Hi, we want a small four-wheel mecanum chassis for our online shop, for schools and hobbyists who add their own electronics. Plan on 30,000 a year. It's a cheap product, so cost decides most arguments. It ships by parcel as a kit, and it has to survive a 0.8 m drop in its box. Most returns come from broken parts and from kits people can't put together, so a beginner should manage it in an hour with a screwdriver and a small spanner, and no soldering.

It carries 1.5 kg on indoor floors and tables. With that aboard it must drive ahead, slide sideways and turn on the spot, whichever way up it runs. Teachers like to flip it over to show the works, and our launch film does the same. I want at least 0.5 m/s running free on 6 V, and 12 mm of clearance under it either way up. Keep it within 300 x 200 x 75 mm to fit the classroom trays, and under 550 g without electronics. Customers use motor drivers rated at 1.5 A a channel, with 2-pole JST PH sockets. They'll want to screw down a Raspberry Pi B (holes 58 x 49 mm), a Pi Zero (58 x 23 mm) or an Arduino Uno, plus sensors on M3 screws.

We're a kit maker with our own assembly benches and moulding. Around us are the usual suppliers for machining, die casting, sheet metal, extrusion, rubber, turned and headed parts, printing, coating and stock motors.

The designer's answer:

**What 1.5 kg does to a base without springs**

I allow 0.47 kg for the chassis, so the floor carries (1.5 + 0.47) x 9.81 = 19.3 N. Suspension would add pieces and cost to a cheap indoor base. Without it, an uneven floor can leave a centred load on two diagonal wheels, so each wheel and everything behind it is sized for 9.7 N.

**Wheel size and motor**

The tray allows 75 mm of height. A 48 mm wheel is cheaper, but the deck's top lies 16 mm above the axle, which leaves 24 - 16 = 8 mm of clearance motors up, under the 12 mm asked. A 75 mm wheel uses the whole height and cuts the pull at the same torque by a fifth. I take 60 mm.

At that size 0.5 m/s needs 159 rpm. The common yellow "TT" gear motor with a 1:48 gearbox turns at 200 rpm on 6 V, which gives 0.63 m/s. A 1:120 gearbox would give 80 rpm and 0.25 m/s. The motor stalls at up to 1.5 A, which is the drivers' full rating. It gives 0.08 N m stalled, and I count on 0.02 N m for lasting work: 0.02 / 0.03 = 0.67 N of push at each wheel.

The TT motor stands square to its output shaft, so it lies along the deck. An in-line gear motor would reach across it. The middle stays open for leads, 36 mm wide at its narrowest, between the tips of the motor screws.

**One plate instead of a plate and four brackets**

Separate brackets mean four more pieces, more screws and four chances to mount a motor crooked. Instead, four flanges are bent down from the deck, and each motor bolts flat against one. Acrylic would be cheap to cut, but it cracks easily in the post and has to be heated for each bend. The deck is 1.5 mm aluminium 5052-H32.

With 15 N at the middle of the 116 mm wheelbase, the bending moment is 15 x 116 / 4 = 435 N mm. Counting only 60 mm of the deck's width, that is 435 / 22.5 = 19 MPa, a tenth of yield. A wheel's 9.7 N acts 20 mm outside its flange and puts about 9 MPa in the 55.5 mm bend.

At 30,000 a year a progressive die pays, since the deck has 64 round holes besides its slots and windows. The strip runs across the plate, so the bends lie square to the grain. Each bend ends in a 1.5 mm relief notch. Some board holes come within 0.1 mm of a bend and would be pulled oval, so the holes beside the bends are drilled afterwards.

**Rollers that hand over without a bump**

Each wheel has nine rollers at 45 degrees, with their middles 24 mm from the axle. They are 26.4 mm long, 12 mm thick in the middle and 8.8 mm at the ends. Seen along the axle they form a 60 mm circle, true within about 0.1 mm where one roller takes over from the next. Eight of the same length would leave gaps of about 6 degrees, where the wheel would ride on the rollers' ends.

A roller is a TPE tread moulded over a hard PP core, which turns on a 2 mm stainless pin. Plain rubber on the pin would drag. The pin's worst case is 9.7 N at the middle of a 27.3 mm span: 66 N mm, or 84 MPa. At over a million a year the pins are sheared and squared on a cold header, then tumbled.

**Wheels in two halves**

A one-piece wheel would need slides in its mould for 18 slanting pin seats. Split at the middle, each half has pockets that open along the axle, and a plain two-plate mould makes it in ABS. The outer half pinches each pin by 0.1 mm, so that nine pins stand up by themselves. The inner half slips over their free ends, led by three unevenly spaced keys that fit one way only. Five 2.2 x 8 mm screws close the wheel. The lobes stay 0.9 mm inside the rolling circle, so they keep off the floor.

**From shaft to wheel**

A moulded coupling joins the motor's flatted shaft to the wheel. Crush ribs at both ends take up the clearance. At stall each loaded rib bears 80 / 2.9 = 28 N. A 2.2 x 25 mm screw through the hub cap enters the shaft by 6.2 mm and only keeps the wheel on.

The wheel's load ends in the gearbox. The acetal shaft sees about 19 MPa across its flats. The outer bearing, a bore in a 1.3 mm ABS wall, carries 9.7 x 39.15 / 17.5 = 22 N, or about 3 MPa. Wear there sets the payload.

**Which way up it can turn**

The rollers at the top and bottom of a wheel slant opposite ways, so with track and wheelbase nearly equal, one arrangement of wheels can't turn well both ways up. I set the wheels for running motors up, as in the film. The turning moment is then 4 x 0.67 x (67.5 + 58) = 336 N mm. Deck up, it is 4 x 0.67 x (67.5 - 58) = 25 N mm, against roller drag of about 19.3 x 0.25 x 1/6 x 89 = 72 N mm, taking pin friction as 0.25. It won't turn a load. Changing the left and right wheels over cures this, at one screw a wheel, since every wheel fits every shaft.

**Leads**

Each motor has two 24 AWG leads that end in a PH plug. They are soldered at our bench, so the buyer needs no iron. A stick-on clip under the deck, snapped shut by hand, takes light pulls off the motor tabs. A second clip stows the spare length until the buyer opens it and passes the plugs up through the 5 x 9 mm hole.

**Putting it together**

We build the wheels: pins into the outer half, rollers down the pins, inner half, screws, coupling. They ship off their shafts, so a dropped parcel doesn't load the plastic shafts. The buyer bolts each motor to its flange, starting with the screw next to the deck while a 5.5 mm spanner still reaches its nut. Then come clips and leads, and last the wheels, caps and centre screws. A wheel comes off by one screw and opens by five.

**Check against the brief**

- Size: met, 255 x 165 x 60 mm within 300 x 200 x 75 mm. The longer wheelbase asked for below makes it 230 + 60 = 290 mm long, which still fits the tray.
- Mass: met by estimate, 472 g of the 550 g allowed; to be weighed. The longer deck and its folded sides must add less than 78 g, which has to be worked out once they are drawn.
- Speed: met, 0.63 m/s free at 6 V, for 0.5 m/s asked.
- Clearance: met, 17.5 mm deck up and 14 mm motors up, while nothing is fitted on the deck's top. On the longer wheelbase a flat deck could sag by 15 x 230³ / (4 x 70 000 x 60 x 1.5³) = 3.2 mm, again counting 60 mm of its width, and leave only 10.8 mm motors up. Its sides must therefore be folded toward the motors between the front and rear wheels.
- Payload of 1.5 kg: the deck's 19 MPa and the pins' 84 MPa lie well below yield, about 190 and 205 MPa. The shaft's 19 MPa reverses at every turn, so its fatigue life at the step where the flats begin has to be worked out; wear of the gearbox bearings is to be tested. Motors up, a wide load has to lie on the two ends of the deck, beyond the motors; once the motors are moved apart, it has to lie between them, on both sides of the boards.
- Driving and sliding with the load: to be tested.
- Turning either way up: missed as one setting. It turns motors up; deck up the wheels must be changed over. For one setting the wheelbase must grow to 230 mm and the track shrink to 115 mm, at the price of a longer deck: 4 x 0.67 x (115 - 57.5) = 154 N mm deck up, against 19.3 x 0.25 x 1/6 x (115 + 57.5) / 1.41 = 98 N mm of pin drag. The soft treads add to that drag, so turning with the load has to be tested. The deck's outline and holes have to be laid out anew for that, and the leads led round the boards. The model below still lacks the new wheelbase and track, the folded deck sides, the boards' new places and the new way of the leads with their clips; all four hold up its release.
- Plugs: met, 2-pole JST PH.
- Driver current: not shown, with nothing to spare, since a stalled motor can draw the full 1.5 A. The supplier has to guarantee that as the most at 6 V, or we need a motor that stalls at less.
- Boards: the hole patterns match deck up. Two of the Pi B's holes lie close to the bends and over the motors, so their screws need small heads and are best fitted before the motors. Motors up, the motors cover those two holes, so there it is missed. With the motors moved apart, the boards must go between them, on their side of the deck, and can stay there either way up; the Uno needs mirrored holes, and screw heads on the deck's top must be lower than 14 - 12 = 2 mm, since the deck sags a little.
- Sensors: met, 43 holes of 3.2 or 3.5 mm take M3 screws, besides those for the boards.
- Beginner's build in an hour: no soldering, and no tool besides the screwdriver and spanner. Cable ties would need scissors as well and miss the tool limit by one, hence the clips; their hold on the leads has to be tested. Time to be tested.
- 0.8 m drop: to be tested. The lobes are thinnest beside the pin pockets, at roughly 0.6 mm; if they crack, they must be thickened there.
- Cost: not costed. The choices favour few pieces and simple tools, but pieces, tools and bench time have to be priced before release.

Two more points: one wheel can lift on an uneven floor, which spoils sliding and turning. That stays open: how far the deck twists under load has to be worked out, and if it is too stiff, one pair of wheels must be let pivot. The side tabs are for sensors. At 22 N on its tip a tab's slotted root sees about 120 MPa, so it is no handle.

design.py (build123d, millimetres) builds the pieces and their assembly, and ends with product, the parts list, where each made piece names the folder of its shop programs. Its other words: bodies: what moves as one, the first standing still; joins: how the copies of a body hold; joints: a tree, each at 0 in the pose drawn; couples: gears, screws, belts and cables; rolls: how it runs on the floor; cables: drawn only; order: each copy with the way it comes from, and how far; show: about six seconds of the product at work; along: threaded on before the wire is fixed; carries: the load of its use; yearly: how many are made in a year; spec: the ratings, loads, sizes and flows of such a product; drives: what moves each axis; tools: tool points with their payload. Part 1 of 2:

FILE: design.py
"""Four-wheel mecanum chassis: one bent aluminium deck, four TT gear motors, four 60 mm wheels.

X runs along the axles, Y along the deck (the front is at +Y), Z up from the floor.
"""
import math
from functools import cache

from build123d import *


# ---- Layout
WHEEL_D = 60
AXLE_Z = WHEEL_D / 2
AXLE_Y = 58  # half the wheelbase
WHEEL_X = 67.5  # half the track; the wheels clear the motor screws by over 2
DECK_Z = 46  # leaves a 5.5 ring spanner room between the deck and the upper motor nuts
# Diagonal wheels have the same hand; the buyer pushes them on, and any wheel fits any shaft. With 1 they are set for running motors up,
# the deck below: the rollers on the floor then push 89 mm beside the middle, and it drives, slides and turns. Deck up it drives and slides,
# but they push only 7 mm beside the middle, too little to steer a load. To steer deck up, the left and right wheels are changed over: -1.
WHEEL_PATTERN = 1
# Each corner: side, end, and the angle at which its wheel stands.
CORNERS = {"front left": (-1, 1, 8), "front right": (1, 1, 22), "rear right": (1, -1, 17), "rear left": (-1, -1, 11)}

# ---- Chassis plate
SHEET, BEND_R = 1.5, 1.5
PLATE_L, PLATE_W = 255, 150
WAIST_X, SHOULDER_X, BUMPER_Y, TAB_W = 47.5, 50, 93, 28  # a side tab, slotted at its root, bears 22 N at its tip: it is for a sensor, not a handle
FLANGE_X = 48  # outer face
FLANGE_DEPTH = 28.5  # from the deck's top
FLANGE_Y, FLANGE_TIP_Y, FLANGE_R = (19, 74.5), 67, 4
FLANGE_SHAFT_D, FLANGE_PEG_D, FLANGE_SCREW_D = 13, 4.5, 3.4
FLANGE_HOOK_SLOT = (8, 6)
BEND_X = FLANGE_X - SHEET - BEND_R
RELIEF, RELIEF_R = 1.5, 0.7  # a notch at each end of a bend
RELIEF_X = BEND_X - RELIEF / 2
# A quarter of the deck's edge as (x, y, corner radius): from the side tab to the flange, and from there round the bumper.
TAB_EDGE = [(PLATE_W / 2, TAB_W / 2, 4), (WAIST_X, TAB_W / 2, 0.8), (WAIST_X, FLANGE_Y[0] - RELIEF, 0.8), (RELIEF_X, FLANGE_Y[0] - RELIEF, RELIEF_R), (RELIEF_X, FLANGE_Y[0], RELIEF_R)]
BUMPER_EDGE = [(RELIEF_X, FLANGE_Y[1], RELIEF_R), (RELIEF_X, FLANGE_Y[1] + RELIEF, RELIEF_R), (WAIST_X, FLANGE_Y[1] + RELIEF, 0.8),
               (WAIST_X, 80, 8), (SHOULDER_X, 85, 8), (SHOULDER_X, BUMPER_Y, 0.8), (80.5, BUMPER_Y, 7), (58, 116, 55), (21, PLATE_L / 2, 130)]
# Holes for the buyer's boards and sensors as (x, y, d): in all four quarters, left and right, front and rear, and single.
M3_HOLE, M4_HOLE = 3.2, 4.3  # ISO 273, fine
HOLES_QUARTERS = [(7, 124.3, M3_HOLE), (47, 116, M3_HOLE), (59, 109, M3_HOLE), (50, 99, 3.5), (70, 7, 3.5)]
HOLES_SIDES = [(57, 0, 3.5), (45, -12, M3_HOLE), (45, -85, 3.5), (42.5, 84.5, 3.5), (42, 54, 3.5), (42, 36, 3.5), (32, 26, 4.5), (32, 106.5, M4_HOLE), (4.7, 85, M3_HOLE)]
HOLES_ENDS = [(0, 98, 19), (0, 58, M4_HOLE), (0, 26, M4_HOLE), *[(x, y, M3_HOLE) for x in (-20.5, 17.5) for y in (44, 82)]]
HOLES_SINGLE = [(0, -4, 3.5)]
PI_X, PI_PITCH = 14.3, (58, 49)  # Raspberry Pi B: the middle of its four holes, and their pitch
BOARD_DATUM = (-9, 31.2)  # one hole serves both of the next two boards, whose other three are measured from it
UNO_HOLES = [(27.94, 0), (-15.24, -50.8), (33.02, -52.07)]  # Arduino Uno
ZERO_HOLES = [(23, 0), (0, -58), (23, -58)]  # Raspberry Pi Zero
SLOT_W = 3.2
BUMPER_SLOT = (31, 115.7)  # centre of one end
WING_SLOT = ((38, 114), (63.5, 100))
WINDOW_X = (15, 19.2, 29.3)  # window for an encoder disc: step, inner and outer side
WINDOW_L, WINDOW_STEP_L, WINDOW_R = 20, 7.5, 0.75
NUT_SLOT = (27.9, 37.5, 2.8, 12)  # x, y, width, length
TAB_SLOT = (48.5, 0, 4, 14)
CABLE_HOLE = (14.8, 18, 5, 9)  # passes a JST PH plug beside the six leads of the other three

# ---- Rollers
ROLLERS, ROLLER_ANGLE = 9, 45
ROLLER_D, ROLLER_END_D, ROLLER_L = 12, 8.8, 26.4  # seen along the axle, the nine barrels make the wheel's circle
ROLLER_PITCH_R = (WHEEL_D - ROLLER_D) / 2
ROLLER_EDGE_R = 0.5
ROLLER_GAP = 0.5  # between tread and wheel half
CORE_L, CORE_D, CORE_END_D, CORE_BORE = 26.8, 6, 5, 2.2  # its ends stand out of the tread and take the thrust
PIN_D, PIN_L = 2, 32
PIN_SEAT, PIN_PRESS = 2.6, 0.1  # depth and interference of the outer half's pocket, which grips it
PIN_PLAY, PIN_END_PLAY, HEEL_PLAY = 0.1, 0.3, 0.15  # its free end in the inner half's pocket: across, along, and to the wall that runs along the axle
POCKET_LAND, POCKET_FLARE = 0.4, 12  # past the pin's middle a pocket's sides run straight, then open by this angle to lead it in
HEEL_FLAT, HEEL_BEVEL = 0.65, 45  # from this far outside the pin's middle a pocket's corner is bevelled, which leaves a wall to the lobe's tip
END_PLAY = 0.5  # the core between the lobes
LEAD_IN = 0.3

# ---- Wheel halves; z from the joint between them
DRAFT, FIT_DRAFT = 1, 0.6
HALF_W = 15
LOBE_PITCH = 360 / ROLLERS
LOBE_FACE = (CORE_L + END_PLAY) / 2  # along the pin, from the roller's middle
PIN_FOOT = LOBE_FACE + PIN_SEAT  # likewise, its pressed end
CREST_R, RING_CURVE_R = 17.8, 9  # the ring curves away outward from its crest
DISH_R = 17.5
RIDGE_ANGLE, RIDGE_FROM_R, RIDGE_Z, RIDGE_CURVE_R, RIDGE_BLEND = 21.5, 21.5, 14.7, 3.6, 0.3  # the back of each lobe
# Radial sections through one lobe and the valley behind it: angle from the roller's middle, reach, height of the widest point, underside.
# The tips stay 0.9 inside the rollers' circle, off the floor when play and tread give under the rated load.
LOBE_ROWS = [
    (2, 24.5, 11.0, 9.9),
    (5.5, 23.8, 11.8, 10.8),
    (9, 23.5, 12.2, 11.3),
    (12, 23.8, 12.1, 11.1),
    (13.8, 25.2, 11.4, 9.8),
    (15.2, 27.3, 10.3, 7.6),
    (17.3, 28.7, 9.9, 6.0),
    (20.5, 29.1, 9.8, 5.3),
    (25, 29.0, 9.8, 5.2),
    (30, 28.0, 9.0, 5.9),
    (34.5, 26.6, 9.1, 7.3),
    (38.5, 25.4, 10.0, 8.8),
]
HOLLOW_Z = 12.3  # the ring is cored out from below
HOLLOW = [(0, 1), (0.16, 1), (0.34, 0.93), (0.52, 0.72), (0.67, 0.4), (0.82, 0.12)]  # that hollow's section, in shares of its width and depth
DRUM_R, DRUM_BORE_R, WALL = 17.3, 15.5, 1.8
CAP_SEAT_R, CAP_SEAT_Z, LEDGE_Z, LEDGE_R, OUTER_FLOOR = 14.4, 13.2, 9, 13.8, 4.5
COLLAR_D, COLLAR_H, COLLAR_RIB = 9.5, 1.5, (2.4, 0.9)  # centres the cap's tube; one short rib stands out from it
INNER_RECESS_R, INNER_MOUTH, INNER_FLOOR = 16.2, 0.8, 5.5
SCREWS, SCREW_CIRCLE_R = 5, 13.8
BOSS_D, BOSS_Z, PILOT_D, PILOT_DEPTH = 4.6, 7.9, 1.7, 6.8  # a 2.2 tapping screw grips with 2 d of full thread
WELL_D, WELL_FLOOR, SCREW_CLEAR_D = 4.6, 1.8, 2.6
HUB_D = 10
SOCKET = (6.7, 5.2)  # diameter and across flats at its narrow end: takes the coupling
SLIP = 0.2  # the slip fit between two mouldings
# Three keys on the inner half's drum run into keyways of the outer half's. They centre and clock the halves 3 mm before the pins meet
# their pockets, and being unevenly spaced they fit one way only
KEY_ANGLES, KEY_W, KEY_L, KEY_LEAD = (36, 180, 324), 6, 7, 1

# ---- Hub cap; z from the foot of its tube. The wheel screw clamps the tube's floor, which keeps its tip off the bottom of the shaft's hole
CAP_TUBE_D, CAP_BORE, CAP_TUBE_H, CAP_FLOOR = 7, 5.2, 8.3, 2.3
CAP_RIM_R, CAP_RIM_Z, CAP_WALL = 12.2, 8.5, 1.2
CAP_BOWL_R, CAP_BACK_Z, CAP_HUB_R = 9.8, 3.5, 4.8
SPOKES, SPOKE_W, FORK_R, FORK_ANGLE = 5, 2.2, 7.3, 17
CAP_RIB_W, CAP_RIB_R, CAP_RIB_Z, CAP_RIB_BLEND, CAP_DISH_R = 1, 13.1, 9.1, 1.4, 45

# ---- TT gear motor; z along the output shaft from the gearbox's middle toward the wheel, the motor at -x
CASE_W, CASE_T, CASE_NOSE, CASE_BACK, CASE_WALL, CASE_R = 22.5, 18.8, 11.3, 25.6, 1.3, 4
NECK_D, NECK_T, NECK_END = 22, 17.2, 36.5
MOUNT_X, MOUNT_PITCH, MOUNT_D = 20.5, 17.5, 3.1
PEG_D, PEG_H = 4, 1.6
LUG_X, LUG_W, LUG_T, LUG_HOLE = 13.8, 5, 2.6, 2.8
HOOK_X, HOOK = 31, (2.6, 4.4, 1.8)
CASE_SCREW, CASE_SCREW_AT, CASE_SCREW_SEAT = (1.6, 12, 2.7, 1.2), (-23.8, 8.8), 6.5  # d, length, head's d and height
SHAFT_D, SHAFT_FLATS, SHAFT_OUT = 5.4, 3.7, 9
SHAFT_PILOT_D, SHAFT_PILOT_DEPTH = 1.8, 7  # the hole in each end of the TT shaft as it is sold, for the wheel screw
CAN_D, CAN_T, CAN_END, CAN_WALL = 20.2, 15.2, 43.8, 0.5
END_CAP_END, END_CAP_R, END_BOSS_D, END_BOSS_FLAT, END_BOSS_H = 48.3, 1.8, 10, 4, 1.5
END_BUSH = (4, 0.8)  # diameter and height, on the boss
STAKE_W, STAKE_L, STAKE_DEPTH, STAKE_SLIT = 2.4, 1.5, 1.2, 0.4  # the can's two tabs, pressed into grooves of the end cap
STRAP_W, STRAP_T, STRAP_START = 9, 0.6, 28
STRAP_EYE, STRAP_WINDOW, STRAP_RING_D = (10.5, 11.5), (4.6, 5.4), 15.3  # length and width of each end and of its window; the ring round the boss
TAB_X, TAB_Y, TAB_SIZE, TAB_EYE = 45.6, 7.5, (2, 0.3), (1.6, 1)  # the solder tabs lie on the end cap's flat, their eyes beside the strap
RUN = 0.1  # play of the plain bearings
ROTOR_SHAFT_D, ROTOR_ENDS = 2, (16, 52.3)
ROTOR_D, ROTOR_STACK, POLE_W, COIL_T, COMMUTATOR_D = 12.8, (30, 39), 2, 1.4, 3.6
MAGNET_X, MAGNET_T, AIR_GAP = (28.5, 40.5), 11, 0.4
# Gear train as (pinion, wheel) teeth from the motor on; 3.2 x 3 x 5/3 x 3 = 48
STAGES = [(10, 32), (12, 36), (18, 30), (12, 36)]
CROWN_MODULE, MODULE, BACKLASH = 0.4, 0.45, 0.08
AXLE_D = 2
PEG_X = MODULE * sum(STAGES[1]) / 2  # the gears' second axis lies under the peg
CROWN_Z, CROWN_FACE, PINION_L = (-4.8, -2.5), 1.2, 3.6
STAGE_Z = [(-7.8, -5.2), (2.7, 4.8), (5.2, 7.8)]  # the three spur stages

# ---- Coupling
COUPLING_D = 9
COUPLING_GRIP, SHAFT_SLIP = 8, 0.15  # on the TT shaft
COUPLING_GROOVE = (1.8, 5)  # width and span of the two grooves in its flats
MOTOR_X = FLANGE_X - SHEET - CASE_T / 2
SHAFT_END = CASE_T / 2 + SHAFT_OUT
COUPLING_WEB = WHEEL_X - INNER_FLOOR - MOTOR_X - SHAFT_END
COUPLING_SPIGOT = INNER_FLOOR - END_PLAY
# Six crush ribs in the bore and six on the spigot take up both slip fits, so the flats carry the torque without lash
# and the wheel screw only keeps the wheel on
CRUSH, RIB_R, RIB_X, RIB_LEAD = 0.1, 0.5, 1.45, 1.2  # interference across two ribs; their radius, place on a flat and ramp

# ---- Screws as (d, length, head's d, head's height), and nut
MOTOR_SCREW, HALF_SCREW, WHEEL_SCREW = (3, 30, 5.6, 2.4), (2.2, 8, 4.2, 1.8), (2.2, 25, 4.2, 1.8)
NUT_AF, NUT_H = 5.5, 2.4

# ---- Leads, 24 AWG, and what holds them under the deck
LEAD_D = 1.2
PLUG, PLUG_NOSE, PLUG_KEY, PLUG_PITCH = (5.8, 4.5, 6.9), (4.8, 3.4, 5), (1.2, 0.5), 2  # JST PHR-2
LOOM_RING_R = LEAD_D / 2 / math.sin(math.pi / 8)  # the eight leads lie in a ring
LOOM_D = 2 * LOOM_RING_R + LEAD_D
PAD_W, PAD_T, SADDLE_W, SADDLE_H = 12.5, 1.2, 7, 3.4  # self-adhesive clip
LATCH_W, LATCH_T, LATCH_R = 2.5, 1, LOOM_D / 2 + 0.1  # its latch, and the latch's inside round the loom
LOOM_X, LOOM_Z, LOOP_Y = 6, DECK_Z - SHEET - SADDLE_H - LOOM_D / 2, 72
ANCHOR, STOW = (-LOOM_X, 16), (LOOM_X, 41)  # the two clips, clear of the deck's holes
FAN_L, PLUG_GAP = 11, 1  # from a clip to where the leads have spread out; between the stowed plugs

UP = (Align.CENTER, Align.CENTER, Align.MIN)
DOWN = (Align.CENTER, Align.CENTER, Align.MAX)
SIGNS = [(1, 1), (-1, 1), (-1, -1), (1, -1)]


def lean(height, angle=DRAFT):
    return height * math.tan(math.radians(angle))


def polar(radius, angle):
    return radius * math.cos(math.radians(angle)), radius * math.sin(math.radians(angle))


def turned(*points):
    """A solid of revolution about z from (radius, z) corners."""
    with BuildPart() as solid:
        with BuildSketch(Plane.XZ):
            with BuildLine():
                Polyline(*points, close=True)
            make_face()
        revolve(axis=Axis.Z)
    return solid.part


def flatted(d, flats):
    """A circle with two flats, square to y."""
    with BuildSketch() as outline:
        Circle(d / 2)
        Rectangle(d + 1, flats, mode=Mode.INTERSECT)
    return outline.sketch


def flatted_taper(d, flats, length):
    """A flatted round that rises from z = 0 and grows by the draft of a moulded fit."""
    growth = lean(length, FIT_DRAFT)
    with BuildPart() as taper:
        Cone(d / 2, d / 2 + growth, length, align=UP)
        with BuildSketch(Plane.YZ):
            Polygon((-flats / 2, 0), (flats / 2, 0), (flats / 2 + growth, length), (-flats / 2 - growth, length), align=None)
        extrude(amount=d, both=True, mode=Mode.INTERSECT)
    return taper.part


def rounded(corners):
    """A face from (x, y, radius) corners."""
    with BuildSketch() as outline:
        with BuildLine():
            FilletPolyline(*[c[:2] for c in corners], radius=[c[2] for c in corners], close=True)
        make_face()
    return outline.sketch


# ======== Chassis plate: the deck's top is z = 0

def quarters(points):
    """A quarter's corners, mirrored into one run right round."""
    half = [*points, *[(-x, y, r) for x, y, r in points[::-1]]]
    return [*half, *[(-x, -y, r) for x, y, r in half]]


def oblong(x, y, width, length):
    return [(x + sx * width / 2, y + sy * length / 2) for sx, sy in SIGNS]


def stepped_window():
    step, inner, outer = WINDOW_X
    side = [(outer, WINDOW_L / 2), (inner, WINDOW_L / 2), (inner, WINDOW_STEP_L / 2), (step, WINDOW_STEP_L / 2)]
    return [(x, AXLE_Y + y) for x, y in side] + [(x, AXLE_Y - y) for x, y in side[::-1]]


DECK_HOLES = [
    *[(sx * x, sy * y, d) for x, y, d in HOLES_QUARTERS for sx, sy in SIGNS],
    *[(sx * x, y, d) for x, y, d in HOLES_SIDES for sx in (1, -1)],
    *[(x, sy * y, d) for x, y, d in HOLES_ENDS for sy in (1, -1)],
    *HOLES_SINGLE,
    *[(x, y, M3_HOLE) for x, y in oblong(PI_X, 0, *PI_PITCH)],
    *[(BOARD_DATUM[0] + x, BOARD_DATUM[1] + y, M3_HOLE) for x, y in [(0, 0), *UNO_HOLES, *ZERO_HOLES]],
]
DECK_SLOTS = [
    *[((-BUMPER_SLOT[0], sy * BUMPER_SLOT[1]), (BUMPER_SLOT[0], sy * BUMPER_SLOT[1])) for sy in (1, -1)],
    *[tuple((sx * x, sy * y) for x, y in WING_SLOT) for sx, sy in SIGNS],
]
DECK_WINDOWS = [
    *[[(sx * x, sy * y, WINDOW_R) for x, y in shape] for shape in (stepped_window(), oblong(*NUT_SLOT)) for sx, sy in SIGNS],
    *[[(sx * x, y, WINDOW_R) for x, y in oblong(*TAB_SLOT)] for sx in (1, -1)],
    [(x, y, WINDOW_R) for x, y in oblong(*CABLE_HOLE)],
]
# A flange as (y, depth below the deck's top, radius or d). Its holes are those of the TT gear motor.
MOTOR_DROP = DECK_Z - AXLE_Z
FLANGE_EDGE = [(FLANGE_Y[0], SHEET + BEND_R, 0), (FLANGE_Y[0], FLANGE_DEPTH, FLANGE_R), (FLANGE_TIP_Y, FLANGE_DEPTH, FLANGE_R), (FLANGE_Y[1], SHEET + BEND_R, 0)]
FLANGE_HOLES = [
    (AXLE_Y, MOTOR_DROP, FLANGE_SHAFT_D),
    (AXLE_Y - PEG_X, MOTOR_DROP, FLANGE_PEG_D),
    *[(AXLE_Y - MOUNT_X, MOTOR_DROP + s * MOUNT_PITCH / 2, FLANGE_SCREW_D) for s in (1, -1)],
]


def make_chassis_plate():
    with BuildPart() as flanges:
        with BuildSketch(Plane.XZ.offset(-FLANGE_Y[0])):
            with Locations((BEND_X, -SHEET - BEND_R)):
                Circle(BEND_R + SHEET)
                Circle(BEND_R, mode=Mode.SUBTRACT)
                Rectangle(BEND_R + SHEET, BEND_R + SHEET, align=Align.MIN, mode=Mode.INTERSECT)
        extrude(amount=FLANGE_Y[0] - FLANGE_Y[1])
        with BuildSketch(Plane((FLANGE_X, 0, 0), x_dir=(0, 1, 0), z_dir=(-1, 0, 0))):
            add(rounded(FLANGE_EDGE))
            for y, depth, d in FLANGE_HOLES:
                with Locations((y, depth)):
                    Circle(d / 2, mode=Mode.SUBTRACT)
            with Locations((AXLE_Y - HOOK_X, MOTOR_DROP)):
                SlotOverall(*FLANGE_HOOK_SLOT, mode=Mode.SUBTRACT)
        extrude(amount=SHEET, dir=(-1, 0, 0))
        mirror(about=Plane.YZ)
        mirror(about=Plane.XZ)
    with BuildPart() as plate:
        with BuildSketch():
            add(rounded(quarters([*TAB_EDGE, *[(BEND_X, y, 0) for y in FLANGE_Y], *BUMPER_EDGE])))
            for d in sorted({hole[2] for hole in DECK_HOLES}):
                with Locations([hole[:2] for hole in DECK_HOLES if hole[2] == d]):
                    Circle(d / 2, mode=Mode.SUBTRACT)
            for a, b in DECK_SLOTS:
                SlotCenterPoint((Vector(a) + Vector(b)) / 2, b, SLOT_W, mode=Mode.SUBTRACT)
            add([rounded(window) for window in DECK_WINDOWS], mode=Mode.SUBTRACT)
        extrude(amount=SHEET, dir=(0, 0, -1))
        add(flanges.part)
    return plate.part


# ======== Rollers: axis along z, middle at the origin

def spindle():
    """The core's outside: thickest in the middle, so that the tread can't slide off."""
    return turned((0, -CORE_L / 2), (CORE_END_D / 2, -CORE_L / 2), (CORE_D / 2, 0), (CORE_END_D / 2, CORE_L / 2), (0, CORE_L / 2))


def make_roller_core():
    end, mouth_r = CORE_L / 2, CORE_BORE / 2 + lean(CORE_L / 2, FIT_DRAFT)
    bore = turned((0, 0), (CORE_BORE / 2, 0), (mouth_r, end - LEAD_IN), (mouth_r + LEAD_IN, end), (0, end))
    with BuildPart() as core:
        add(spindle())
        add([bore, bore.mirror(Plane.XY)], mode=Mode.SUBTRACT)
    return core.part


def make_roller_tread():
    end, r = ROLLER_L / 2, ROLLER_END_D / 2
    with BuildPart() as tread:
        with BuildSketch(Plane.XZ) as profile:
            with BuildLine():
                ThreePointArc((r, -end), (ROLLER_D / 2, 0), (r, end))
                Polyline((r, end), (0, end), (0, -end), (r, -end))
            make_face()
            fillet(profile.vertices().group_by(Axis.X)[-1], ROLLER_EDGE_R)
        revolve(axis=Axis.Z)
        add(spindle(), mode=Mode.SUBTRACT)
    return tread.part


def make_roller_pin():
    with BuildPart() as pin:
        Cylinder(PIN_D / 2, PIN_L)
        chamfer(pin.edges().filter_by(GeomType.CIRCLE), LEAD_IN)
    return pin.part


# ======== Wheel halves: axle along z, the joint between the halves on z = 0

def roller_plane(hand=1):
    """The first roller's middle: x points away from the axle, z along the pin."""
    along, across = polar(1, ROLLER_ANGLE)
    return Plane((ROLLER_PITCH_R, 0, 0), x_dir=(1, 0, 0), z_dir=(0, hand * across, along))


def lobe_rows():
    """The rows over one pitch, with three more between each two, on a smooth curve that runs on into the next lobe."""
    rows = [(angle + lap * LOBE_PITCH, *sizes) for lap in (-1, 0, 1) for angle, *sizes in LOBE_ROWS]
    for _ in range(2):
        rows = [row for four in zip(rows, rows[1:], rows[2:], rows[3:]) for row in (four[1], tuple((9 * (b + c) - a - d) / 16 for a, b, c, d in zip(*four)))]
    return [row for row in rows if 0 <= row[0] - LOBE_ROWS[0][0] <= LOBE_PITCH]


def face_height(r, angle):
    """The show face: the ring's curve, with each lobe's back blended in."""
    ring = HALF_W - max(r - CREST_R, 0) ** 2 / (2 * RING_CURVE_R)
    aside = r * math.radians((angle - RIDGE_ANGLE + LOBE_PITCH / 2) % LOBE_PITCH - LOBE_PITCH / 2)
    ridge = RIDGE_Z - (aside ** 2 + max(RIDGE_FROM_R - r, 0) ** 2) / (2 * RIDGE_CURVE_R)
    blend = RIDGE_BLEND * min((r - CREST_R) / (RIDGE_FROM_R - CREST_R), 1)
    return max(ring, ridge) + (blend * math.log1p(math.exp(-abs(ridge - ring) / blend)) if blend else 0)


def lobe_curves(angle, reach, mid, bottom):
    """Show face and underside in one radial section. They meet in a round nose, on the mould's parting line."""
    plane, run = Plane.XZ.rotated((0, 0, angle)), 0.8 + 0.8 * (mid - bottom)
    span = reach - run - CREST_R
    face = [(r, face_height(r, angle)) for r in (CREST_R + span * k / 6 for k in range(6))]
    under = [(CREST_R + span * out, bottom + (HOLLOW_Z - bottom) * rise) for out, rise in HOLLOW]
    for out, rise in (polar(1, turn) for turn in (88, 58, 28, 0)):
        r = reach - run + run * out
        face.append((r, mid + (face_height(r, angle) - mid) * rise))
        under.append((r, mid + (bottom - mid) * rise))
    curves = []
    for points, way in ((face, -1), (under, 1)):
        points = [plane.from_local_coords(p) for p in points]
        last = (points[-1] - points[-2]).length
        ends = [plane.x_dir * (points[1] - points[0]).length, plane.x_dir * lean(last, 3 * DRAFT) + Vector(0, 0, way * last)]
        curves.append(Edge.make_spline(points, ends, parameters=list(range(len(points))), scale=False))
    return curves


def lobe_solid():
    """One ninth of the lobed ring."""
    sections = [lobe_curves(*row) for row in lobe_rows()]
    return Solid.make_loft([Wire([face, under, Edge.make_line(face @ 0, under @ 0)]) for face, under in sections])


def keyhole(radius, length, flare=0):
    """A round-topped opening, drafted toward the joint between the halves; a flare begins after a short land."""
    x, y = polar(radius, -3 * DRAFT)
    land = POCKET_LAND if flare else length
    side = [(x, y), (x + lean(land - y, 3 * DRAFT), land)]
    if flare:
        side.append((side[-1][0] + lean(length - land, flare), length))
    with BuildSketch() as outline:
        with BuildLine():
            ThreePointArc((x, y), (0, -radius), (-x, y))
            Polyline(*[(-u, v) for u, v in side], *side[::-1])
        make_face()
    return outline.sketch


def pin_pocket(tip, width, flare, end_play=0, heel_play=0):
    """The blind pocket for a pin that ends at tip. It opens along the axle, so the floor's push falls on its sides."""
    plane = roller_plane()
    with BuildPart() as pocket:
        with BuildSketch(plane.offset(tip + end_play)):
            add(keyhole(width / 2, ROLLER_D / 2, flare))
        extrude(amount=LOBE_FACE - 1 - tip - end_play)
        chamfer(pocket.faces().sort_by(Axis(plane.origin, plane.z_dir))[-1].edges(), LEAD_IN - PIN_PRESS / 2)
        heel = plane.from_local_coords((0, PIN_D / 2 - LEAD_IN, tip)) + (0, heel_play, 0)
        split(bisect_by=Plane(heel, z_dir=(0, 1, lean(1))), keep=Keep.BOTTOM)
        split(bisect_by=Plane(heel + (HEEL_FLAT, 0, 0), z_dir=(*polar(1, HEEL_BEVEL), lean(1))), keep=Keep.BOTTOM)
    return pocket.part


@cache
def roller_room(outer):
    """Room for one roller and the end of its pin. The outer half's pocket pinches the pin, the inner half's slips over it."""
    with BuildPart() as room:
        for along, d in ((-LOBE_FACE, ROLLER_D), (ROLLER_L / 6, ROLLER_D), (LOBE_FACE, ROLLER_END_D + ROLLER_GAP)):
            with BuildSketch(roller_plane().offset(along)):
                add(keyhole(d / 2 + ROLLER_GAP, ROLLER_D / 2 + 1))
        loft(ruled=True)
        if outer:
            add(pin_pocket(PIN_FOOT, PIN_D - PIN_PRESS, POCKET_FLARE / 2))
        else:
            add(pin_pocket(PIN_L - PIN_FOOT, PIN_D + PIN_PLAY, POCKET_FLARE, PIN_END_PLAY, HEEL_PLAY))
    return room.part


def lobe_skin(lobe):
    """A lobe's faces without those toward its neighbours and the hub, the show face first."""
    ends = [Plane.XZ.rotated((0, 0, LOBE_ROWS[0][0] + k * LOBE_PITCH)) for k in (0, 1)]
    skin = lobe.faces().filter_by(lambda f: not any(end.contains(f.center(), 1e-3) for end in ends) and math.hypot(f.center().X, f.center().Y) > CREST_R + 0.1)
    return skin.sort_by(Axis.Z, reverse=True)


def round_the_wheel(shapes):
    return [shape.rotate(Axis.Z, k * LOBE_PITCH) for k in range(ROLLERS) for shape in shapes]


def hub_disc(skin, z):
    """The flat face that closes the ring of lobes toward the axle, at height z."""
    rim = [e for face in skin for e in face.edges() if all(abs(math.hypot(v.X, v.Y) - CREST_R) < 0.01 and abs(v.Z - z) < 0.01 for v in e.vertices())]
    return Face(Wire(round_the_wheel(rim)))


def drum_sector(side, section):
    """A piece of the drum's wall at +x, from the (y, z) corners of one side and the (radius, z) corners of its section."""
    with BuildPart() as sector:
        with BuildSketch(Plane.YZ):
            with BuildLine():
                Polyline(*side, *[(-y, z) for y, z in side[::-1]], close=True)
            make_face()
        extrude(amount=2 * DRUM_R)
        add(turned(*section), rotation=(0, 0, 180), mode=Mode.INTERSECT)
    return sector.part


def drum_key():
    """The inner half's drum runs on past the joint, and is chamfered at its tip."""
    half_w, inside, taper, shoulder = KEY_W / 2, DRUM_BORE_R, lean(KEY_L), KEY_LEAD - KEY_L
    return drum_sector(
        [(half_w, 0), (half_w - taper, shoulder), (half_w - taper - KEY_LEAD, -KEY_L)],
        [(inside, 0), (inside + taper, shoulder), (inside + taper + KEY_LEAD / 2, -KEY_L), (DRUM_R - taper, -KEY_L), (DRUM_R, 0)],
    )


def drum_keyway():
    """Takes the key with a slip fit, and narrows as it does."""
    half_w, floor, length = (KEY_W + SLIP) / 2, DRUM_BORE_R - SLIP / 2, KEY_L + LEAD_IN
    return drum_sector([(half_w, 0), (half_w - lean(length), length)], [(floor, 0), (floor + lean(length), length), (DRUM_R + 1, length), (DRUM_R + 1, 0)])


def drum(outer):
    feature, mode = (drum_keyway(), Mode.SUBTRACT) if outer else (drum_key(), Mode.ADD)
    with BuildPart() as solid:
        Cone(DRUM_R, DRUM_R + lean(HOLLOW_Z), HOLLOW_Z, align=UP)
        add([feature.rotate(Axis.Z, angle) for angle in KEY_ANGLES], mode=mode)
    return solid.part


def wheel_ring(outer):
    """Nine lobes on the drum, with room for the rollers and their pins."""
    with BuildPart() as lobe:
        add(lobe_solid())
        add(roller_room(outer), mode=Mode.SUBTRACT)
    skin = lobe_skin(lobe.part)
    lobes = Solid(Shell([*round_the_wheel(skin), hub_disc(skin, HALF_W), hub_disc(skin, HOLLOW_Z)]))
    with BuildPart() as ring:
        add(lobes)
        add(drum(outer))
    return ring.part


def web_room(floor, boss_d):
    """The room under a half's floor, between drum, hub and the five screw bosses."""
    height = floor - WALL
    with BuildPart() as room:
        Cone(DRUM_BORE_R, DRUM_BORE_R - lean(height), height, align=UP)
        Cone(HUB_D / 2, HUB_D / 2 + lean(height), height, align=UP, mode=Mode.SUBTRACT)
        with PolarLocations(SCREW_CIRCLE_R, SCREWS):
            Cone(boss_d / 2, boss_d / 2 + lean(height), height, align=UP, mode=Mode.SUBTRACT)
        with BuildSketch():  # ties each boss to the drum
            with PolarLocations(SCREW_CIRCLE_R + boss_d / 4, SCREWS):
                Rectangle(boss_d / 2, boss_d - SLIP)
        extrude(amount=height, taper=-DRAFT, mode=Mode.SUBTRACT)
    return room.part


def outer_underside():
    """The outer half's room under the floor, and the pilot holes of the five screws."""
    with BuildPart() as rooms:
        add(web_room(OUTER_FLOOR, BOSS_D))
        with PolarLocations(SCREW_CIRCLE_R, SCREWS):
            add(turned((0, 0), (PILOT_D / 2 + LEAD_IN, 0), (PILOT_D / 2 + lean(PILOT_DEPTH / 2, FIT_DRAFT), LEAD_IN), (PILOT_D / 2 - lean(PILOT_DEPTH / 2, FIT_DRAFT), PILOT_DEPTH), (0, PILOT_DEPTH)))
    return rooms.part


def outer_recess():
    """The dish, the cap's seat and the centre hole."""
    tube_r = (CAP_TUBE_D + SLIP) / 2
    with BuildPart() as recess:
        add(turned(
            (0, 0), (SCREW_CLEAR_D / 2, 0), (SCREW_CLEAR_D / 2 + lean(OUTER_FLOOR), OUTER_FLOOR),
            (tube_r - lean(COLLAR_H), OUTER_FLOOR), (tube_r, OUTER_FLOOR + COLLAR_H), (COLLAR_D / 2, OUTER_FLOOR + COLLAR_H), (COLLAR_D / 2 + lean(COLLAR_H), OUTER_FLOOR),
            (LEDGE_R - lean(LEDGE_Z - OUTER_FLOOR), OUTER_FLOOR), (LEDGE_R, LEDGE_Z), (CAP_SEAT_R - lean(CAP_SEAT_Z - LEDGE_Z), LEDGE_Z), (CAP_SEAT_R, CAP_SEAT_Z),
            (DISH_R, HALF_W), (0, HALF_W),
        ))
        with Locations((0, 0, OUTER_FLOOR)), PolarLocations(SCREW_CIRCLE_R, SCREWS):
            Cone(BOSS_D / 2, BOSS_D / 2 - lean(BOSS_Z - OUTER_FLOOR, 3 * DRAFT), BOSS_Z - OUTER_FLOOR, align=UP, mode=Mode.SUBTRACT)
        with BuildSketch(Plane.XY.offset(OUTER_FLOOR)):
            with Locations((0, COLLAR_D / 2 + LEAD_IN)):
                SlotOverall(*COLLAR_RIB, rotation=90)
        extrude(amount=COLLAR_H - LEAD_IN, taper=3 * DRAFT, mode=Mode.SUBTRACT)
    return recess.part


def inner_underside():
    return web_room(INNER_FLOOR, WELL_D + 2 * CAP_WALL)


def inner_recess():
    """The recess, the five screw wells and the socket."""
    mouth_r = INNER_RECESS_R + lean(HALF_W - INNER_FLOOR)
    with BuildPart() as recess:
        add(turned(
            (0, INNER_FLOOR), (INNER_RECESS_R, INNER_FLOOR), (mouth_r, HALF_W - INNER_MOUTH),
            (mouth_r + INNER_MOUTH, HALF_W), (0, HALF_W),
        ))
        with PolarLocations(SCREW_CIRCLE_R, SCREWS):
            add(turned(
                (0, 0), (SCREW_CLEAR_D / 2, 0), (SCREW_CLEAR_D / 2 + lean(WELL_FLOOR), WELL_FLOOR),
                (WELL_D / 2 - lean(INNER_FLOOR - WELL_FLOOR), WELL_FLOOR), (WELL_D / 2, INNER_FLOOR), (0, INNER_FLOOR),
            ))
        add(flatted_taper(*SOCKET, INNER_FLOOR))
        floor = recess.edges().filter_by_position(Axis.Z, INNER_FLOOR, INNER_FLOOR)
        chamfer(floor.filter_by(lambda e: math.hypot(e.center().X, e.center().Y) < SOCKET[0]), LEAD_IN)
    return recess.part


@cache
def make_right_outer_half():
    with BuildPart() as half:
        add(wheel_ring(outer=True))
        add(outer_underside(), mode=Mode.SUBTRACT)
        add(outer_recess(), mode=Mode.SUBTRACT)
    return half.part


@cache
def make_right_inner_half():
    with BuildPart() as half:
        add(wheel_ring(outer=False))
        add(inner_underside(), mode=Mode.SUBTRACT)
        add(inner_recess(), mode=Mode.SUBTRACT)
    return half.part


def make_left_outer_half():
    with BuildPart() as half:
        mirror(make_right_outer_half(), about=Plane.XZ)
    return half.part


def make_left_inner_half():
    with BuildPart() as half:
        mirror(make_right_inner_half(), about=Plane.XZ)
    return half.part


# ======== Hub cap and coupling

CAP_R = CAP_SEAT_R - SLIP
CAP_SKIRT_Z = LEDGE_Z - OUTER_FLOOR + 0.3
# The cap's back as (radius, z), from the screw hole round the foot of the skirt and up its outside.
CAP_BACK = [
    (SCREW_CLEAR_D / 2, 0), (CAP_TUBE_D / 2 - LEAD_IN, 0), (CAP_TUBE_D / 2 - lean(CAP_BACK_Z), LEAD_IN), (CAP_TUBE_D / 2, CAP_BACK_Z),
    (CAP_BOWL_R + CAP_WALL, CAP_BACK_Z), (CAP_R - CAP_WALL - 0.4, CAP_RIM_Z - CAP_WALL), (CAP_R - CAP_WALL, CAP_RIM_Z - CAP_WALL),
    (CAP_R - CAP_WALL + 0.1, CAP_SKIRT_Z), (CAP_R - LEAD_IN, CAP_SKIRT_Z), (CAP_R - 0.1, CAP_SKIRT_Z + LEAD_IN), (CAP_R, CAP_RIM_Z - CAP_WALL / 2),
]


def make_hub_cap():
    """A dished rim and a screw tube, joined by five forked spokes whose arms run into each other along the rim."""
    pitch, height, rib_r = 360 / SPOKES, CAP_RIB_Z - CAP_BACK_Z, CAP_R - LEAD_IN
    fork, tip = (FORK_R, SPOKE_W / 2 - CAP_RIB_W / 3), polar(CAP_RIB_R, FORK_ANGLE)
    with BuildPart() as ribs:
        with BuildSketch(Plane.XY.offset(CAP_RIB_Z)):
            with Locations((FORK_R + CAP_RIB_W / 2, 0)):
                Rectangle(FORK_R + CAP_RIB_W / 2 - (CAP_TUBE_D + CAP_BORE) / 4, SPOKE_W, align=(Align.MAX, Align.CENTER))
        extrude(amount=-height, taper=-DRAFT)
        with BuildSketch(Plane.XY.offset(CAP_RIB_Z)):
            with BuildLine() as loop:
                Line(fork, tip)
                CenterArc((0, 0), CAP_RIB_R, FORK_ANGLE, pitch - 2 * FORK_ANGLE)
                Line(polar(CAP_RIB_R, pitch - FORK_ANGLE), Vector(fork[0], -fork[1]).rotate(Axis.Z, pitch))
                fillet(loop.vertices().sort_by_distance((0, 0, 0))[2:], CAP_RIB_BLEND)
                offset(amount=CAP_RIB_W / 2)
            make_face()
        extrude(amount=height, dir=(0, 0, -1), taper=-DRAFT)
        add(turned((0, CAP_BACK_Z), *CAP_BACK[4:6], (rib_r, CAP_RIM_Z - CAP_WALL / 2), (rib_r, CAP_RIB_Z), (0, CAP_RIB_Z)), rotation=(0, 0, 180), mode=Mode.INTERSECT)
        with Locations((0, 0, CAP_RIB_Z + math.sqrt(CAP_DISH_R ** 2 - CAP_RIM_R ** 2))):
            Sphere(CAP_DISH_R, rotation=(0, 0, 180), mode=Mode.SUBTRACT)
    with BuildPart() as cap:
        add(turned(
            *CAP_BACK[:4], (CAP_HUB_R + 0.1, CAP_BACK_Z), (CAP_HUB_R, CAP_BACK_Z + CAP_WALL), (CAP_TUBE_D / 2 + 0.1, CAP_BACK_Z + 2 * CAP_WALL), (CAP_TUBE_D / 2, CAP_TUBE_H),
            (CAP_BORE / 2, CAP_TUBE_H), (CAP_BORE / 2 - lean(CAP_TUBE_H - CAP_FLOOR), CAP_FLOOR), (SCREW_CLEAR_D / 2 + lean(CAP_FLOOR), CAP_FLOOR),
        ))
        add(turned((CAP_BOWL_R, CAP_BACK_Z), *CAP_BACK[4:], (CAP_R - LEAD_IN / 2, CAP_RIM_Z), (CAP_RIM_R, CAP_RIM_Z)))
        with PolarLocations(0, SPOKES):
            add(ribs.part)
    return cap.part


def crush_ribs(d, flats, length, way, draft=0):
    """Two ribs for each flat of a flatted fit and one for each round, from z = 0 up to their ramps. way: 1 in a bore, -1 on a spigot."""
    back = way * (RIB_R - CRUSH / 2)
    with BuildPart() as ribs:
        with Locations(*oblong(0, 0, 2 * RIB_X, flats + 2 * back), (d / 2 + back, 0), (-d / 2 - back, 0)):
            add(turned((0, 0), (RIB_R, 0), (RIB_R - lean(length - RIB_LEAD, draft), length - RIB_LEAD), (RIB_R / 3, length), (0, length)))
    return ribs.part


def coupling_bore():
    """Grips the TT shaft, 5.4 with flats of 3.7, whose end bears on the floor."""
    mouth, mouth_r = COUPLING_WEB + COUPLING_GRIP, SHAFT_D / 2 + SHAFT_SLIP + LEAD_IN
    with BuildPart() as bore:
        with BuildSketch(Plane.XY.offset(mouth)):
            Rectangle(*COUPLING_GROOVE)
        extrude(amount=-COUPLING_GRIP, taper=DRAFT)
        with Locations((0, 0, COUPLING_WEB)):
            add(flatted_taper(SHAFT_D + SHAFT_SLIP, SHAFT_FLATS + SHAFT_SLIP, COUPLING_GRIP))
            add(crush_ribs(SHAFT_D, SHAFT_FLATS, COUPLING_GRIP - RIB_LEAD / 2, 1), mode=Mode.SUBTRACT)
        with Locations((0, 0, mouth)):
            Cone(SHAFT_FLATS / 2, mouth_r, mouth_r - SHAFT_FLATS / 2, align=DOWN)
    return bore.part


def make_coupling():
    """The shoulder that bears on the wheel is z = 0; the sleeve points to +z."""
    length, socket_mouth = COUPLING_WEB + COUPLING_GRIP, [size + 2 * lean(INNER_FLOOR, FIT_DRAFT) for size in SOCKET]
    with BuildPart() as coupling:
        with Locations((0, 0, -COUPLING_SPIGOT)):
            add(flatted_taper(SOCKET[0] - SLIP, SOCKET[1] - SLIP, COUPLING_SPIGOT))
        chamfer(coupling.faces().sort_by(Axis.Z)[0].edges(), LEAD_IN)
        add(crush_ribs(*socket_mouth, COUPLING_SPIGOT - LEAD_IN / 2, -1, FIT_DRAFT), rotation=(180, 0, 0))  # they follow the socket's draft
        Cone(COUPLING_D / 2 + lean(length, FIT_DRAFT), COUPLING_D / 2, length, align=UP)
        fillet(coupling.edges().sort_by(Axis.Z)[-1], LEAD_IN)
        add(coupling_bore(), mode=Mode.SUBTRACT)
        with Locations((0, 0, -COUPLING_SPIGOT)):
            Cone(SCREW_CLEAR_D / 2 + lean(COUPLING_SPIGOT + COUPLING_WEB), SCREW_CLEAR_D / 2, COUPLING_SPIGOT + COUPLING_WEB, align=UP, mode=Mode.SUBTRACT)
    return coupling.part


# ======== The bought gear motor

def across(x):
    """A plane square to the motor's axis, x behind the output shaft; extruding goes on backward."""
    return Plane((-x, 0, 0), x_dir=(0, 1, 0), z_dir=(-1, 0, 0))


@cache
def gearbox_case():
    inside = CASE_T / 2 - CASE_WALL
    with BuildPart() as room:
        with Locations((CASE_NOSE - CASE_WALL, 0, 0)):
            Box(CASE_NOSE + CASE_BACK - 2 * CASE_WALL, CASE_W - 2 * CASE_WALL, 2 * inside, align=(Align.MAX, Align.CENTER, Align.CENTER))
        fillet(room.edges().filter_by(Axis.Z).group_by(Axis.X)[-1], CASE_R - CASE_WALL)
        with Locations([(-MOUNT_X - 2, s * (MOUNT_PITCH / 2 + 1), 0) for s in (1, -1)]):
            Box(9, 7, CASE_T, mode=Mode.SUBTRACT)  # pillars round the screws
    with BuildPart() as case:
        with Locations((CASE_NOSE, 0, 0)):
            Box(CASE_NOSE + CASE_BACK, CASE_W, CASE_T, align=(Align.MAX, Align.CENTER, Align.CENTER))
        fillet(case.edges().filter_by(Axis.Z).group_by(Axis.X)[-1], CASE_R)
        fillet([e for e in case.edges() if abs(e.center().Z) > inside and e.center().X > 1 - CASE_BACK], 0.7)
        with BuildSketch(across(CASE_BACK)):
            add(flatted(NECK_D, NECK_T))
            add(flatted(CAN_D, CAN_T), mode=Mode.SUBTRACT)
        extrude(amount=NECK_END - CASE_BACK)
        add(room.part, mode=Mode.SUBTRACT)
        with BuildSketch(across(CASE_BACK)):
            Circle(3.1)  # takes the motor's front bearing
        extrude(amount=-CASE_WALL, mode=Mode.SUBTRACT)
        with Locations([(-HOOK_X, 0, s * (NECK_T + HOOK[2]) / 2) for s in (1, -1)]):
            Box(*HOOK)
        with Locations([(-HOOK_X + 0.5, 0, s * (NECK_T / 2 + HOOK[2] - 0.5)) for s in (1, -1)]):
            Box(HOOK[0] + 1, HOOK[1], 1)  # the hooks' lips
        with Locations((-PEG_X, 0, CASE_T / 2)):
            Cylinder(PEG_D / 2, PEG_H, align=UP)
        with Locations((-PEG_X, 0, 0)):
            Cylinder(AXLE_D / 2, CASE_T - 1, mode=Mode.SUBTRACT)
        Hole((SHAFT_D + RUN) / 2)
        with Locations([(-MOUNT_X, s * MOUNT_PITCH / 2) for s in (1, -1)]):
            Hole(MOUNT_D / 2)
        screws = [(CASE_SCREW_AT[0], s * CASE_SCREW_AT[1], CASE_SCREW_SEAT) for s in (1, -1)]
        with Locations(screws):
            Hole(CASE_SCREW[0] / 2)
            Cylinder(CASE_SCREW[2] / 2 + RUN / 2, CASE_T, align=UP, mode=Mode.SUBTRACT)
        with Locations([(CASE_NOSE - 3, sy * (CASE_W / 2 - 3), sz * CASE_T / 2) for sy, sz in SIGNS]):
            Cylinder(0.8, 0.6, mode=Mode.SUBTRACT)  # dimples over the locating pegs
    return case.part


def make_gearbox_cover():
    """The half that lies on the flange."""
    with BuildPart() as cover:
        add(gearbox_case())
        split(bisect_by=Plane.XY.offset(LUG_T / 2), keep=Keep.TOP)
    return cover.part


def make_gearbox_body():
    with BuildPart() as body:
        add(gearbox_case())
        split(bisect_by=Plane.XY.offset(LUG_T / 2), keep=Keep.BOTTOM)
        with BuildSketch():
            with Locations((LUG_X - 0.25, 0)):
                RectangleRounded(LUG_W + 0.5, LUG_W, 0.5)
            with Locations((LUG_X, 0)):
                Circle(LUG_HOLE / 2, mode=Mode.SUBTRACT)
        extrude(amount=LUG_T / 2, both=True)
    return body.part


def teeth(count, module=MODULE):
    """An involute spur outline, 20 degrees, with a tooth on +x."""
    pitch_r = module * count / 2
    base_r, root_r, tip_r = pitch_r * math.cos(math.radians(20)), pitch_r - 1.25 * module, pitch_r + 0.9 * module

    def roll(r):
        pressure = math.acos(min(base_r / r, 1))
        return math.degrees(math.tan(pressure) - pressure)

    half = math.degrees((math.pi * module - BACKLASH) / (4 * pitch_r)) + roll(pitch_r)
    flank = [(r, half - roll(r)) for r in (root_r, pitch_r, tip_r)]
    edges = []
    for k in range(count):
        at = 360 * k / count
        up, down = ([polar(r, at + s * a) for r, a in flank] for s in (-1, 1))
        following = polar(root_r, at + 360 / count - flank[0][1])
        edges += [Edge.make_three_point_arc(*up), Edge.make_line(up[2], down[2]), Edge.make_three_point_arc(*down[::-1]), Edge.make_line(down[0], following)]
    return Face(Wire(edges))


def spur(count, z0, z1):
    return Solid.extrude(teeth(count).translate((0, 0, z0)), (0, 0, z1 - z0))


def make_crown_gear():
    count, (back, root) = STAGES[0][1], CROWN_Z
    pitch_r, tooth_h = CROWN_MODULE * count / 2, 2.1 * CROWN_MODULE
    with BuildPart() as gear:
        with Locations((0, 0, back)):
            Cylinder(pitch_r + CROWN_FACE / 2 + RUN, root - back, align=UP)
            Cylinder(AXLE_D, STAGE_Z[1][0] - RUN - back, align=UP)
        with BuildSketch(Plane.YZ.offset(pitch_r - CROWN_FACE / 2)):
            with Locations((0, root + tooth_h / 2)):
                Trapezoid(tooth_h, tooth_h, 68)
        tooth = extrude(amount=CROWN_FACE, dir=(1, 0, 0), mode=Mode.PRIVATE)
        with PolarLocations(0, count):
            add(tooth)
        add(spur(STAGES[1][0], STAGE_Z[0][0] - 2 * RUN, back))
        Hole((AXLE_D + RUN) / 2)
    return gear.part

def make_idler_gear():
    """Runs free on the output shaft."""
    with BuildPart() as gear:
        add(spur(STAGES[1][1], *STAGE_Z[0]))
        with Locations((0, 0, STAGE_Z[0][0] - 2 * RUN)):
            Cylinder(MODULE * (STAGES[2][0] / 2 - 1.5), STAGE_Z[2][0] - STAGE_Z[0][0] + RUN, align=UP)
        add(spur(STAGES[2][0], *STAGE_Z[1]))
        Hole((SHAFT_D + RUN) / 2)
    return gear.part


def make_counter_gear():
    with BuildPart() as gear:
        add(spur(STAGES[2][1], *STAGE_Z[1]))
        add(spur(STAGES[3][0], STAGE_Z[1][1], STAGE_Z[2][1] + 2 * RUN))
        Hole((AXLE_D + RUN) / 2)
    return gear.part


def make_output_shaft():
    with BuildPart() as shaft:
        extrude(flatted(SHAFT_D, SHAFT_FLATS), amount=SHAFT_END, both=True)
        chamfer(shaft.faces().filter_by(Axis.Z).edges(), LEAD_IN)
        Cylinder(SHAFT_D / 2, CASE_T + 1)
        add(spur(STAGES[3][1], STAGE_Z[2][0], STAGE_Z[2][1] + 2 * RUN))
        with Locations((0, 0, SHAFT_END), (0, 0, -SHAFT_END)):
            Cylinder(SHAFT_PILOT_D / 2, 2 * SHAFT_PILOT_DEPTH, mode=Mode.SUBTRACT)
    return shaft.part


def make_gear_axle():
    with BuildPart() as axle:
        Cylinder(AXLE_D / 2, CASE_T - 1)
    return axle.part


def make_motor_can():
    with BuildPart() as can:
        with BuildSketch(across(CASE_BACK)):
            add(flatted(CAN_D, CAN_T))
        extrude(amount=CAN_END - CASE_BACK)
        with BuildSketch(across(CASE_BACK + CAN_WALL)):
            add(flatted(CAN_D - 2 * CAN_WALL, CAN_T - 2 * CAN_WALL))
        extrude(amount=CAN_END, mode=Mode.SUBTRACT)
        with Locations(across(CASE_BACK)):
            Cylinder(3, 1.6, align=DOWN)  # front bearing
            Hole((ROTOR_SHAFT_D + RUN) / 2)
        with Locations([(-CAN_END, s * CAN_D / 2, 0) for s in (1, -1)]):
            Box(2 * STAKE_L, 4 * CAN_WALL, STAKE_W + 2 * STAKE_SLIT, mode=Mode.SUBTRACT)
        with BuildSketch():
            top, sunk = CAN_D / 2 - RUN, CAN_D / 2 - STAKE_DEPTH + CAN_WALL
            ridge = [(STAKE_L + CAN_WALL - CAN_END, top), (STAKE_L - CAN_END, top), (-CAN_END, sunk), (-CAN_END - STAKE_L, sunk)]
            Polygon(*ridge, *[(x, y - CAN_WALL) for x, y in ridge[::-1]], align=None)
            mirror(about=Plane.XZ)
        extrude(amount=STAKE_W / 2, both=True)
    return can.part


def make_magnet():
    with BuildPart() as magnet:
        with BuildSketch(across(MAGNET_X[0])):
            Circle(CAN_D / 2 - CAN_WALL)
            Circle(ROTOR_D / 2 + AIR_GAP, mode=Mode.SUBTRACT)
            Rectangle(CAN_D, MAGNET_T, align=(Align.MIN, Align.CENTER), mode=Mode.INTERSECT)
        extrude(amount=MAGNET_X[1] - MAGNET_X[0])
    return magnet.part


def make_brush(side=1):
    """A leaf that lies on the commutator, comes out through the end cap's flat and is bent over as the solder tab."""
    (width, t), y, flat = TAB_SIZE, COMMUTATOR_D / 2, -CAN_T / 2
    with BuildPart() as brush:
        with Locations((-TAB_X, side * (y + t / 2), flat)):
            Box(width, t, y - flat, align=UP)
        with BuildSketch(Plane.XY.offset(flat)):
            with Locations((-TAB_X, side * (y + TAB_Y) / 2)):
                Rectangle(width, TAB_Y - y)
            with Locations((-TAB_X, side * TAB_Y)):
                SlotOverall(TAB_EYE[0] + width - TAB_EYE[1], width, rotation=90)
                SlotOverall(*TAB_EYE, rotation=90, mode=Mode.SUBTRACT)
        extrude(amount=-t)
    return brush.part


def make_plus_brush():
    return make_brush(1)


def make_minus_brush():
    return make_brush(-1)


def end_boss(play=0):
    """The end cap's boss: round, with one flat."""
    with BuildSketch() as outline:
        Circle(END_BOSS_D / 2 + play)
        split(bisect_by=Plane((0, -END_BOSS_FLAT - play, 0), z_dir=(0, 1, 0)))
    return outline.sketch


def make_end_cap():
    depth = END_CAP_END - CAN_END
    with BuildPart() as cap:
        with BuildSketch(across(CAN_END)):
            add(flatted(CAN_D, CAN_T))
        extrude(amount=depth)
        fillet(cap.faces().sort_by(Axis.X)[0].edges(), END_CAP_R)
        with BuildSketch(across(CAN_END)):
            add(flatted(CAN_D - 4, CAN_T - 3))
        extrude(amount=depth - 1, mode=Mode.SUBTRACT)
        with BuildSketch(across(END_CAP_END)):
            add(end_boss())
        extrude(amount=END_BOSS_H)
        with Locations(across(END_CAP_END + END_BOSS_H)):
            Cylinder(END_BUSH[0] / 2, END_BUSH[1], align=UP)
            Hole((ROTOR_SHAFT_D + RUN) / 2)
        with Locations([(-END_CAP_END, s * CAN_D / 2, 0) for s in (1, -1)]):
            Box(2 * depth, 2 * STAKE_DEPTH, STAKE_W + 2 * STAKE_SLIT, mode=Mode.SUBTRACT)
        add([make_brush(1), make_brush(-1)], mode=Mode.SUBTRACT)
    return cap.part


def make_motor_strap():
    with BuildPart() as strap:
        with BuildSketch(Plane.XZ):
            for grow, mode in ((STRAP_T, Mode.ADD), (0, Mode.SUBTRACT)):
                x, z, r = -END_CAP_END - grow, NECK_T / 2 + grow, 3 + grow
                add(rounded([(-STRAP_START, z, 0), (x, z, r), (x, -z, r), (-STRAP_START, -z, 0)]), mode=mode)
        extrude(amount=STRAP_RING_D, both=True)
        with BuildPart(mode=Mode.INTERSECT):
            with BuildSketch():
                with Locations((-STRAP_START, 0)):
                    RectangleRounded(*STRAP_EYE, 1, align=(Align.MAX, Align.CENTER))
                    Rectangle(END_CAP_END, STRAP_W, align=(Align.MAX, Align.CENTER))
                with Locations((HOOK[0] / 2 - HOOK_X, 0)):
                    Rectangle(*STRAP_WINDOW, align=(Align.MAX, Align.CENTER), mode=Mode.SUBTRACT)
            extrude(amount=CASE_T, both=True)
            with Locations(across(CAN_END)):
                Cylinder(STRAP_RING_D / 2, CASE_T, align=UP)
        with BuildSketch(across(END_CAP_END)):
            add(end_boss(RUN))
        extrude(amount=END_BOSS_H, both=True, mode=Mode.SUBTRACT)
    return strap.part


def make_rotor():
    """Shaft and three-pole stack, along -x as in the motor."""
    with BuildPart() as rotor:
        with BuildSketch(across(ROTOR_STACK[0])):
            Circle(ROTOR_D / 2)
            Circle(ROTOR_D / 2 - 1, mode=Mode.SUBTRACT)
            with PolarLocations(ROTOR_D / 2, 3, 60):
                Rectangle(4, 1.6, mode=Mode.SUBTRACT)
            with PolarLocations(0, 3):
                Rectangle(ROTOR_D / 2 - 0.5, POLE_W, align=(Align.MIN, Align.CENTER))
            Circle(COMMUTATOR_D / 2)
        extrude(amount=ROTOR_STACK[1] - ROTOR_STACK[0])
        with Locations(across(ROTOR_ENDS[0])):
            Cylinder(ROTOR_SHAFT_D / 2, ROTOR_ENDS[1] - ROTOR_ENDS[0], align=UP)
    return rotor.part


def make_winding():
    """Three coils and the commutator."""
    length = ROTOR_STACK[1] - ROTOR_STACK[0]
    with BuildPart() as coil:
        with BuildSketch(Plane((-sum(ROTOR_STACK) / 2, COMMUTATOR_D / 2 - RUN, 0), x_dir=(1, 0, 0), z_dir=(0, 1, 0))):
            RectangleRounded(length + 2 * COIL_T, POLE_W + 2 * COIL_T, COIL_T)
        extrude(amount=2 * COIL_T)
    with BuildPart() as winding:
        add([coil.part.rotate(Axis.X, a) for a in (0, 120, 240)])
        with Locations(across(ROTOR_STACK[1])):
            Cylinder(COMMUTATOR_D / 2, END_CAP_END - 1 - RUN - ROTOR_STACK[1], align=UP)
        add(make_rotor(), mode=Mode.SUBTRACT)
    return winding.part


def make_motor_pinion():
    with BuildPart() as pinion:
        with BuildSketch(across(ROTOR_ENDS[0])):
            add(teeth(STAGES[0][0], CROWN_MODULE))
            Circle(ROTOR_SHAFT_D / 2, mode=Mode.SUBTRACT)
        extrude(amount=PINION_L)
    return pinion.part


# ======== Standard parts

def make_screw(d, length, head_d, head_h, point=0.0):
    """A pan head with a cross recess; the shank points to -z."""
    with BuildPart() as screw:
        Cylinder(head_d / 2, head_h, align=UP)
        fillet(screw.edges().sort_by(Axis.Z)[-1], head_h * 0.55)
        with BuildSketch(Plane.XZ):
            Polygon((-0.1 * d, 0.35 * head_h), (0.1 * d, 0.35 * head_h), (0.55 * d, head_h), (-0.55 * d, head_h), align=None)
        wing = extrude(amount=0.11 * d, both=True, mode=Mode.PRIVATE)
        add([wing, wing.rotate(Axis.Z, 90)], mode=Mode.SUBTRACT)
        tip_l, tip_r = (point, 0.2) if point else (0.12 * d, 0.38 * d)
        add(turned((0, 0), (d / 2, 0), (d / 2, tip_l - length), (tip_r, -length), (0, -length)))
    return screw.part


def make_motor_screw():
    return make_screw(*MOTOR_SCREW)


def make_half_screw():
    return make_screw(*HALF_SCREW, point=0.8 * HALF_SCREW[0])


def make_wheel_screw():
    return make_screw(*WHEEL_SCREW, point=0.8 * WHEEL_SCREW[0])


def make_case_screw():
    return make_screw(*CASE_SCREW)


def make_nut():
    r = NUT_AF / 2
    with BuildPart() as nut:
        with BuildSketch():
            RegularPolygon(r, 6, major_radius=False)
        extrude(amount=NUT_H)
        add(turned((0, 0), (r - 0.05, 0), (r + 0.5, 0.35), (r + 0.5, NUT_H - 0.35), (r - 0.05, NUT_H), (0, NUT_H)), mode=Mode.INTERSECT)
        Hole(MOTOR_SCREW[0] / 2)
    return nut.part


def make_lead_plug():
    """The leads enter at z = 0. Its key stays within the collar's outline."""
    with BuildPart() as plug:
        Box(PLUG[0], PLUG[1], PLUG[2] - PLUG_NOSE[2], align=UP)
        with Locations((0, 0, PLUG[2])):
            Box(*PLUG_NOSE, align=DOWN)
            with Locations((0, (PLUG_NOSE[1] + PLUG_KEY[1]) / 2)):
                Box(*PLUG_KEY, PLUG_NOSE[2], align=DOWN)
            with GridLocations(PLUG_PITCH, 0, 2, 1):
                Box(0.8, 0.8, 4, align=DOWN, mode=Mode.SUBTRACT)
    return plug.part


def make_lead_clip():
    """Its adhesive face is z = 0. The loom lies on the saddle along y, and the latch is drawn shut round it."""
    with BuildPart() as clip:
        with BuildSketch():
            RectangleRounded(PAD_W, PAD_W, 1)
        extrude(amount=-PAD_T)
        Box(SADDLE_W, SADDLE_W, SADDLE_H, align=DOWN)
        with BuildSketch(Plane.XZ):
            with Locations((0, -SADDLE_H - LOOM_D / 2)):
                for r, mode in ((LATCH_R + LATCH_T, Mode.ADD), (LATCH_R, Mode.SUBTRACT)):
                    Circle(r, mode=mode)
                    Rectangle(2 * r, LOOM_D / 2, align=(Align.CENTER, Align.MIN), mode=mode)
        extrude(amount=LATCH_W / 2, both=True)
    return clip.part


# ======== Places

def motor_place(corner):
    side, end, _ = CORNERS[corner]
    return Plane((side * MOTOR_X, end * AXLE_Y, AXLE_Z), x_dir=(0, end, 0), z_dir=(side, 0, 0)).location


def wheel_place(corner):
    return motor_place(corner) * Pos(0, 0, WHEEL_X - MOTOR_X) * Rot(0, 0, CORNERS[corner][2])


def hand(corner):
    return WHEEL_PATTERN * CORNERS[corner][0] * CORNERS[corner][1]
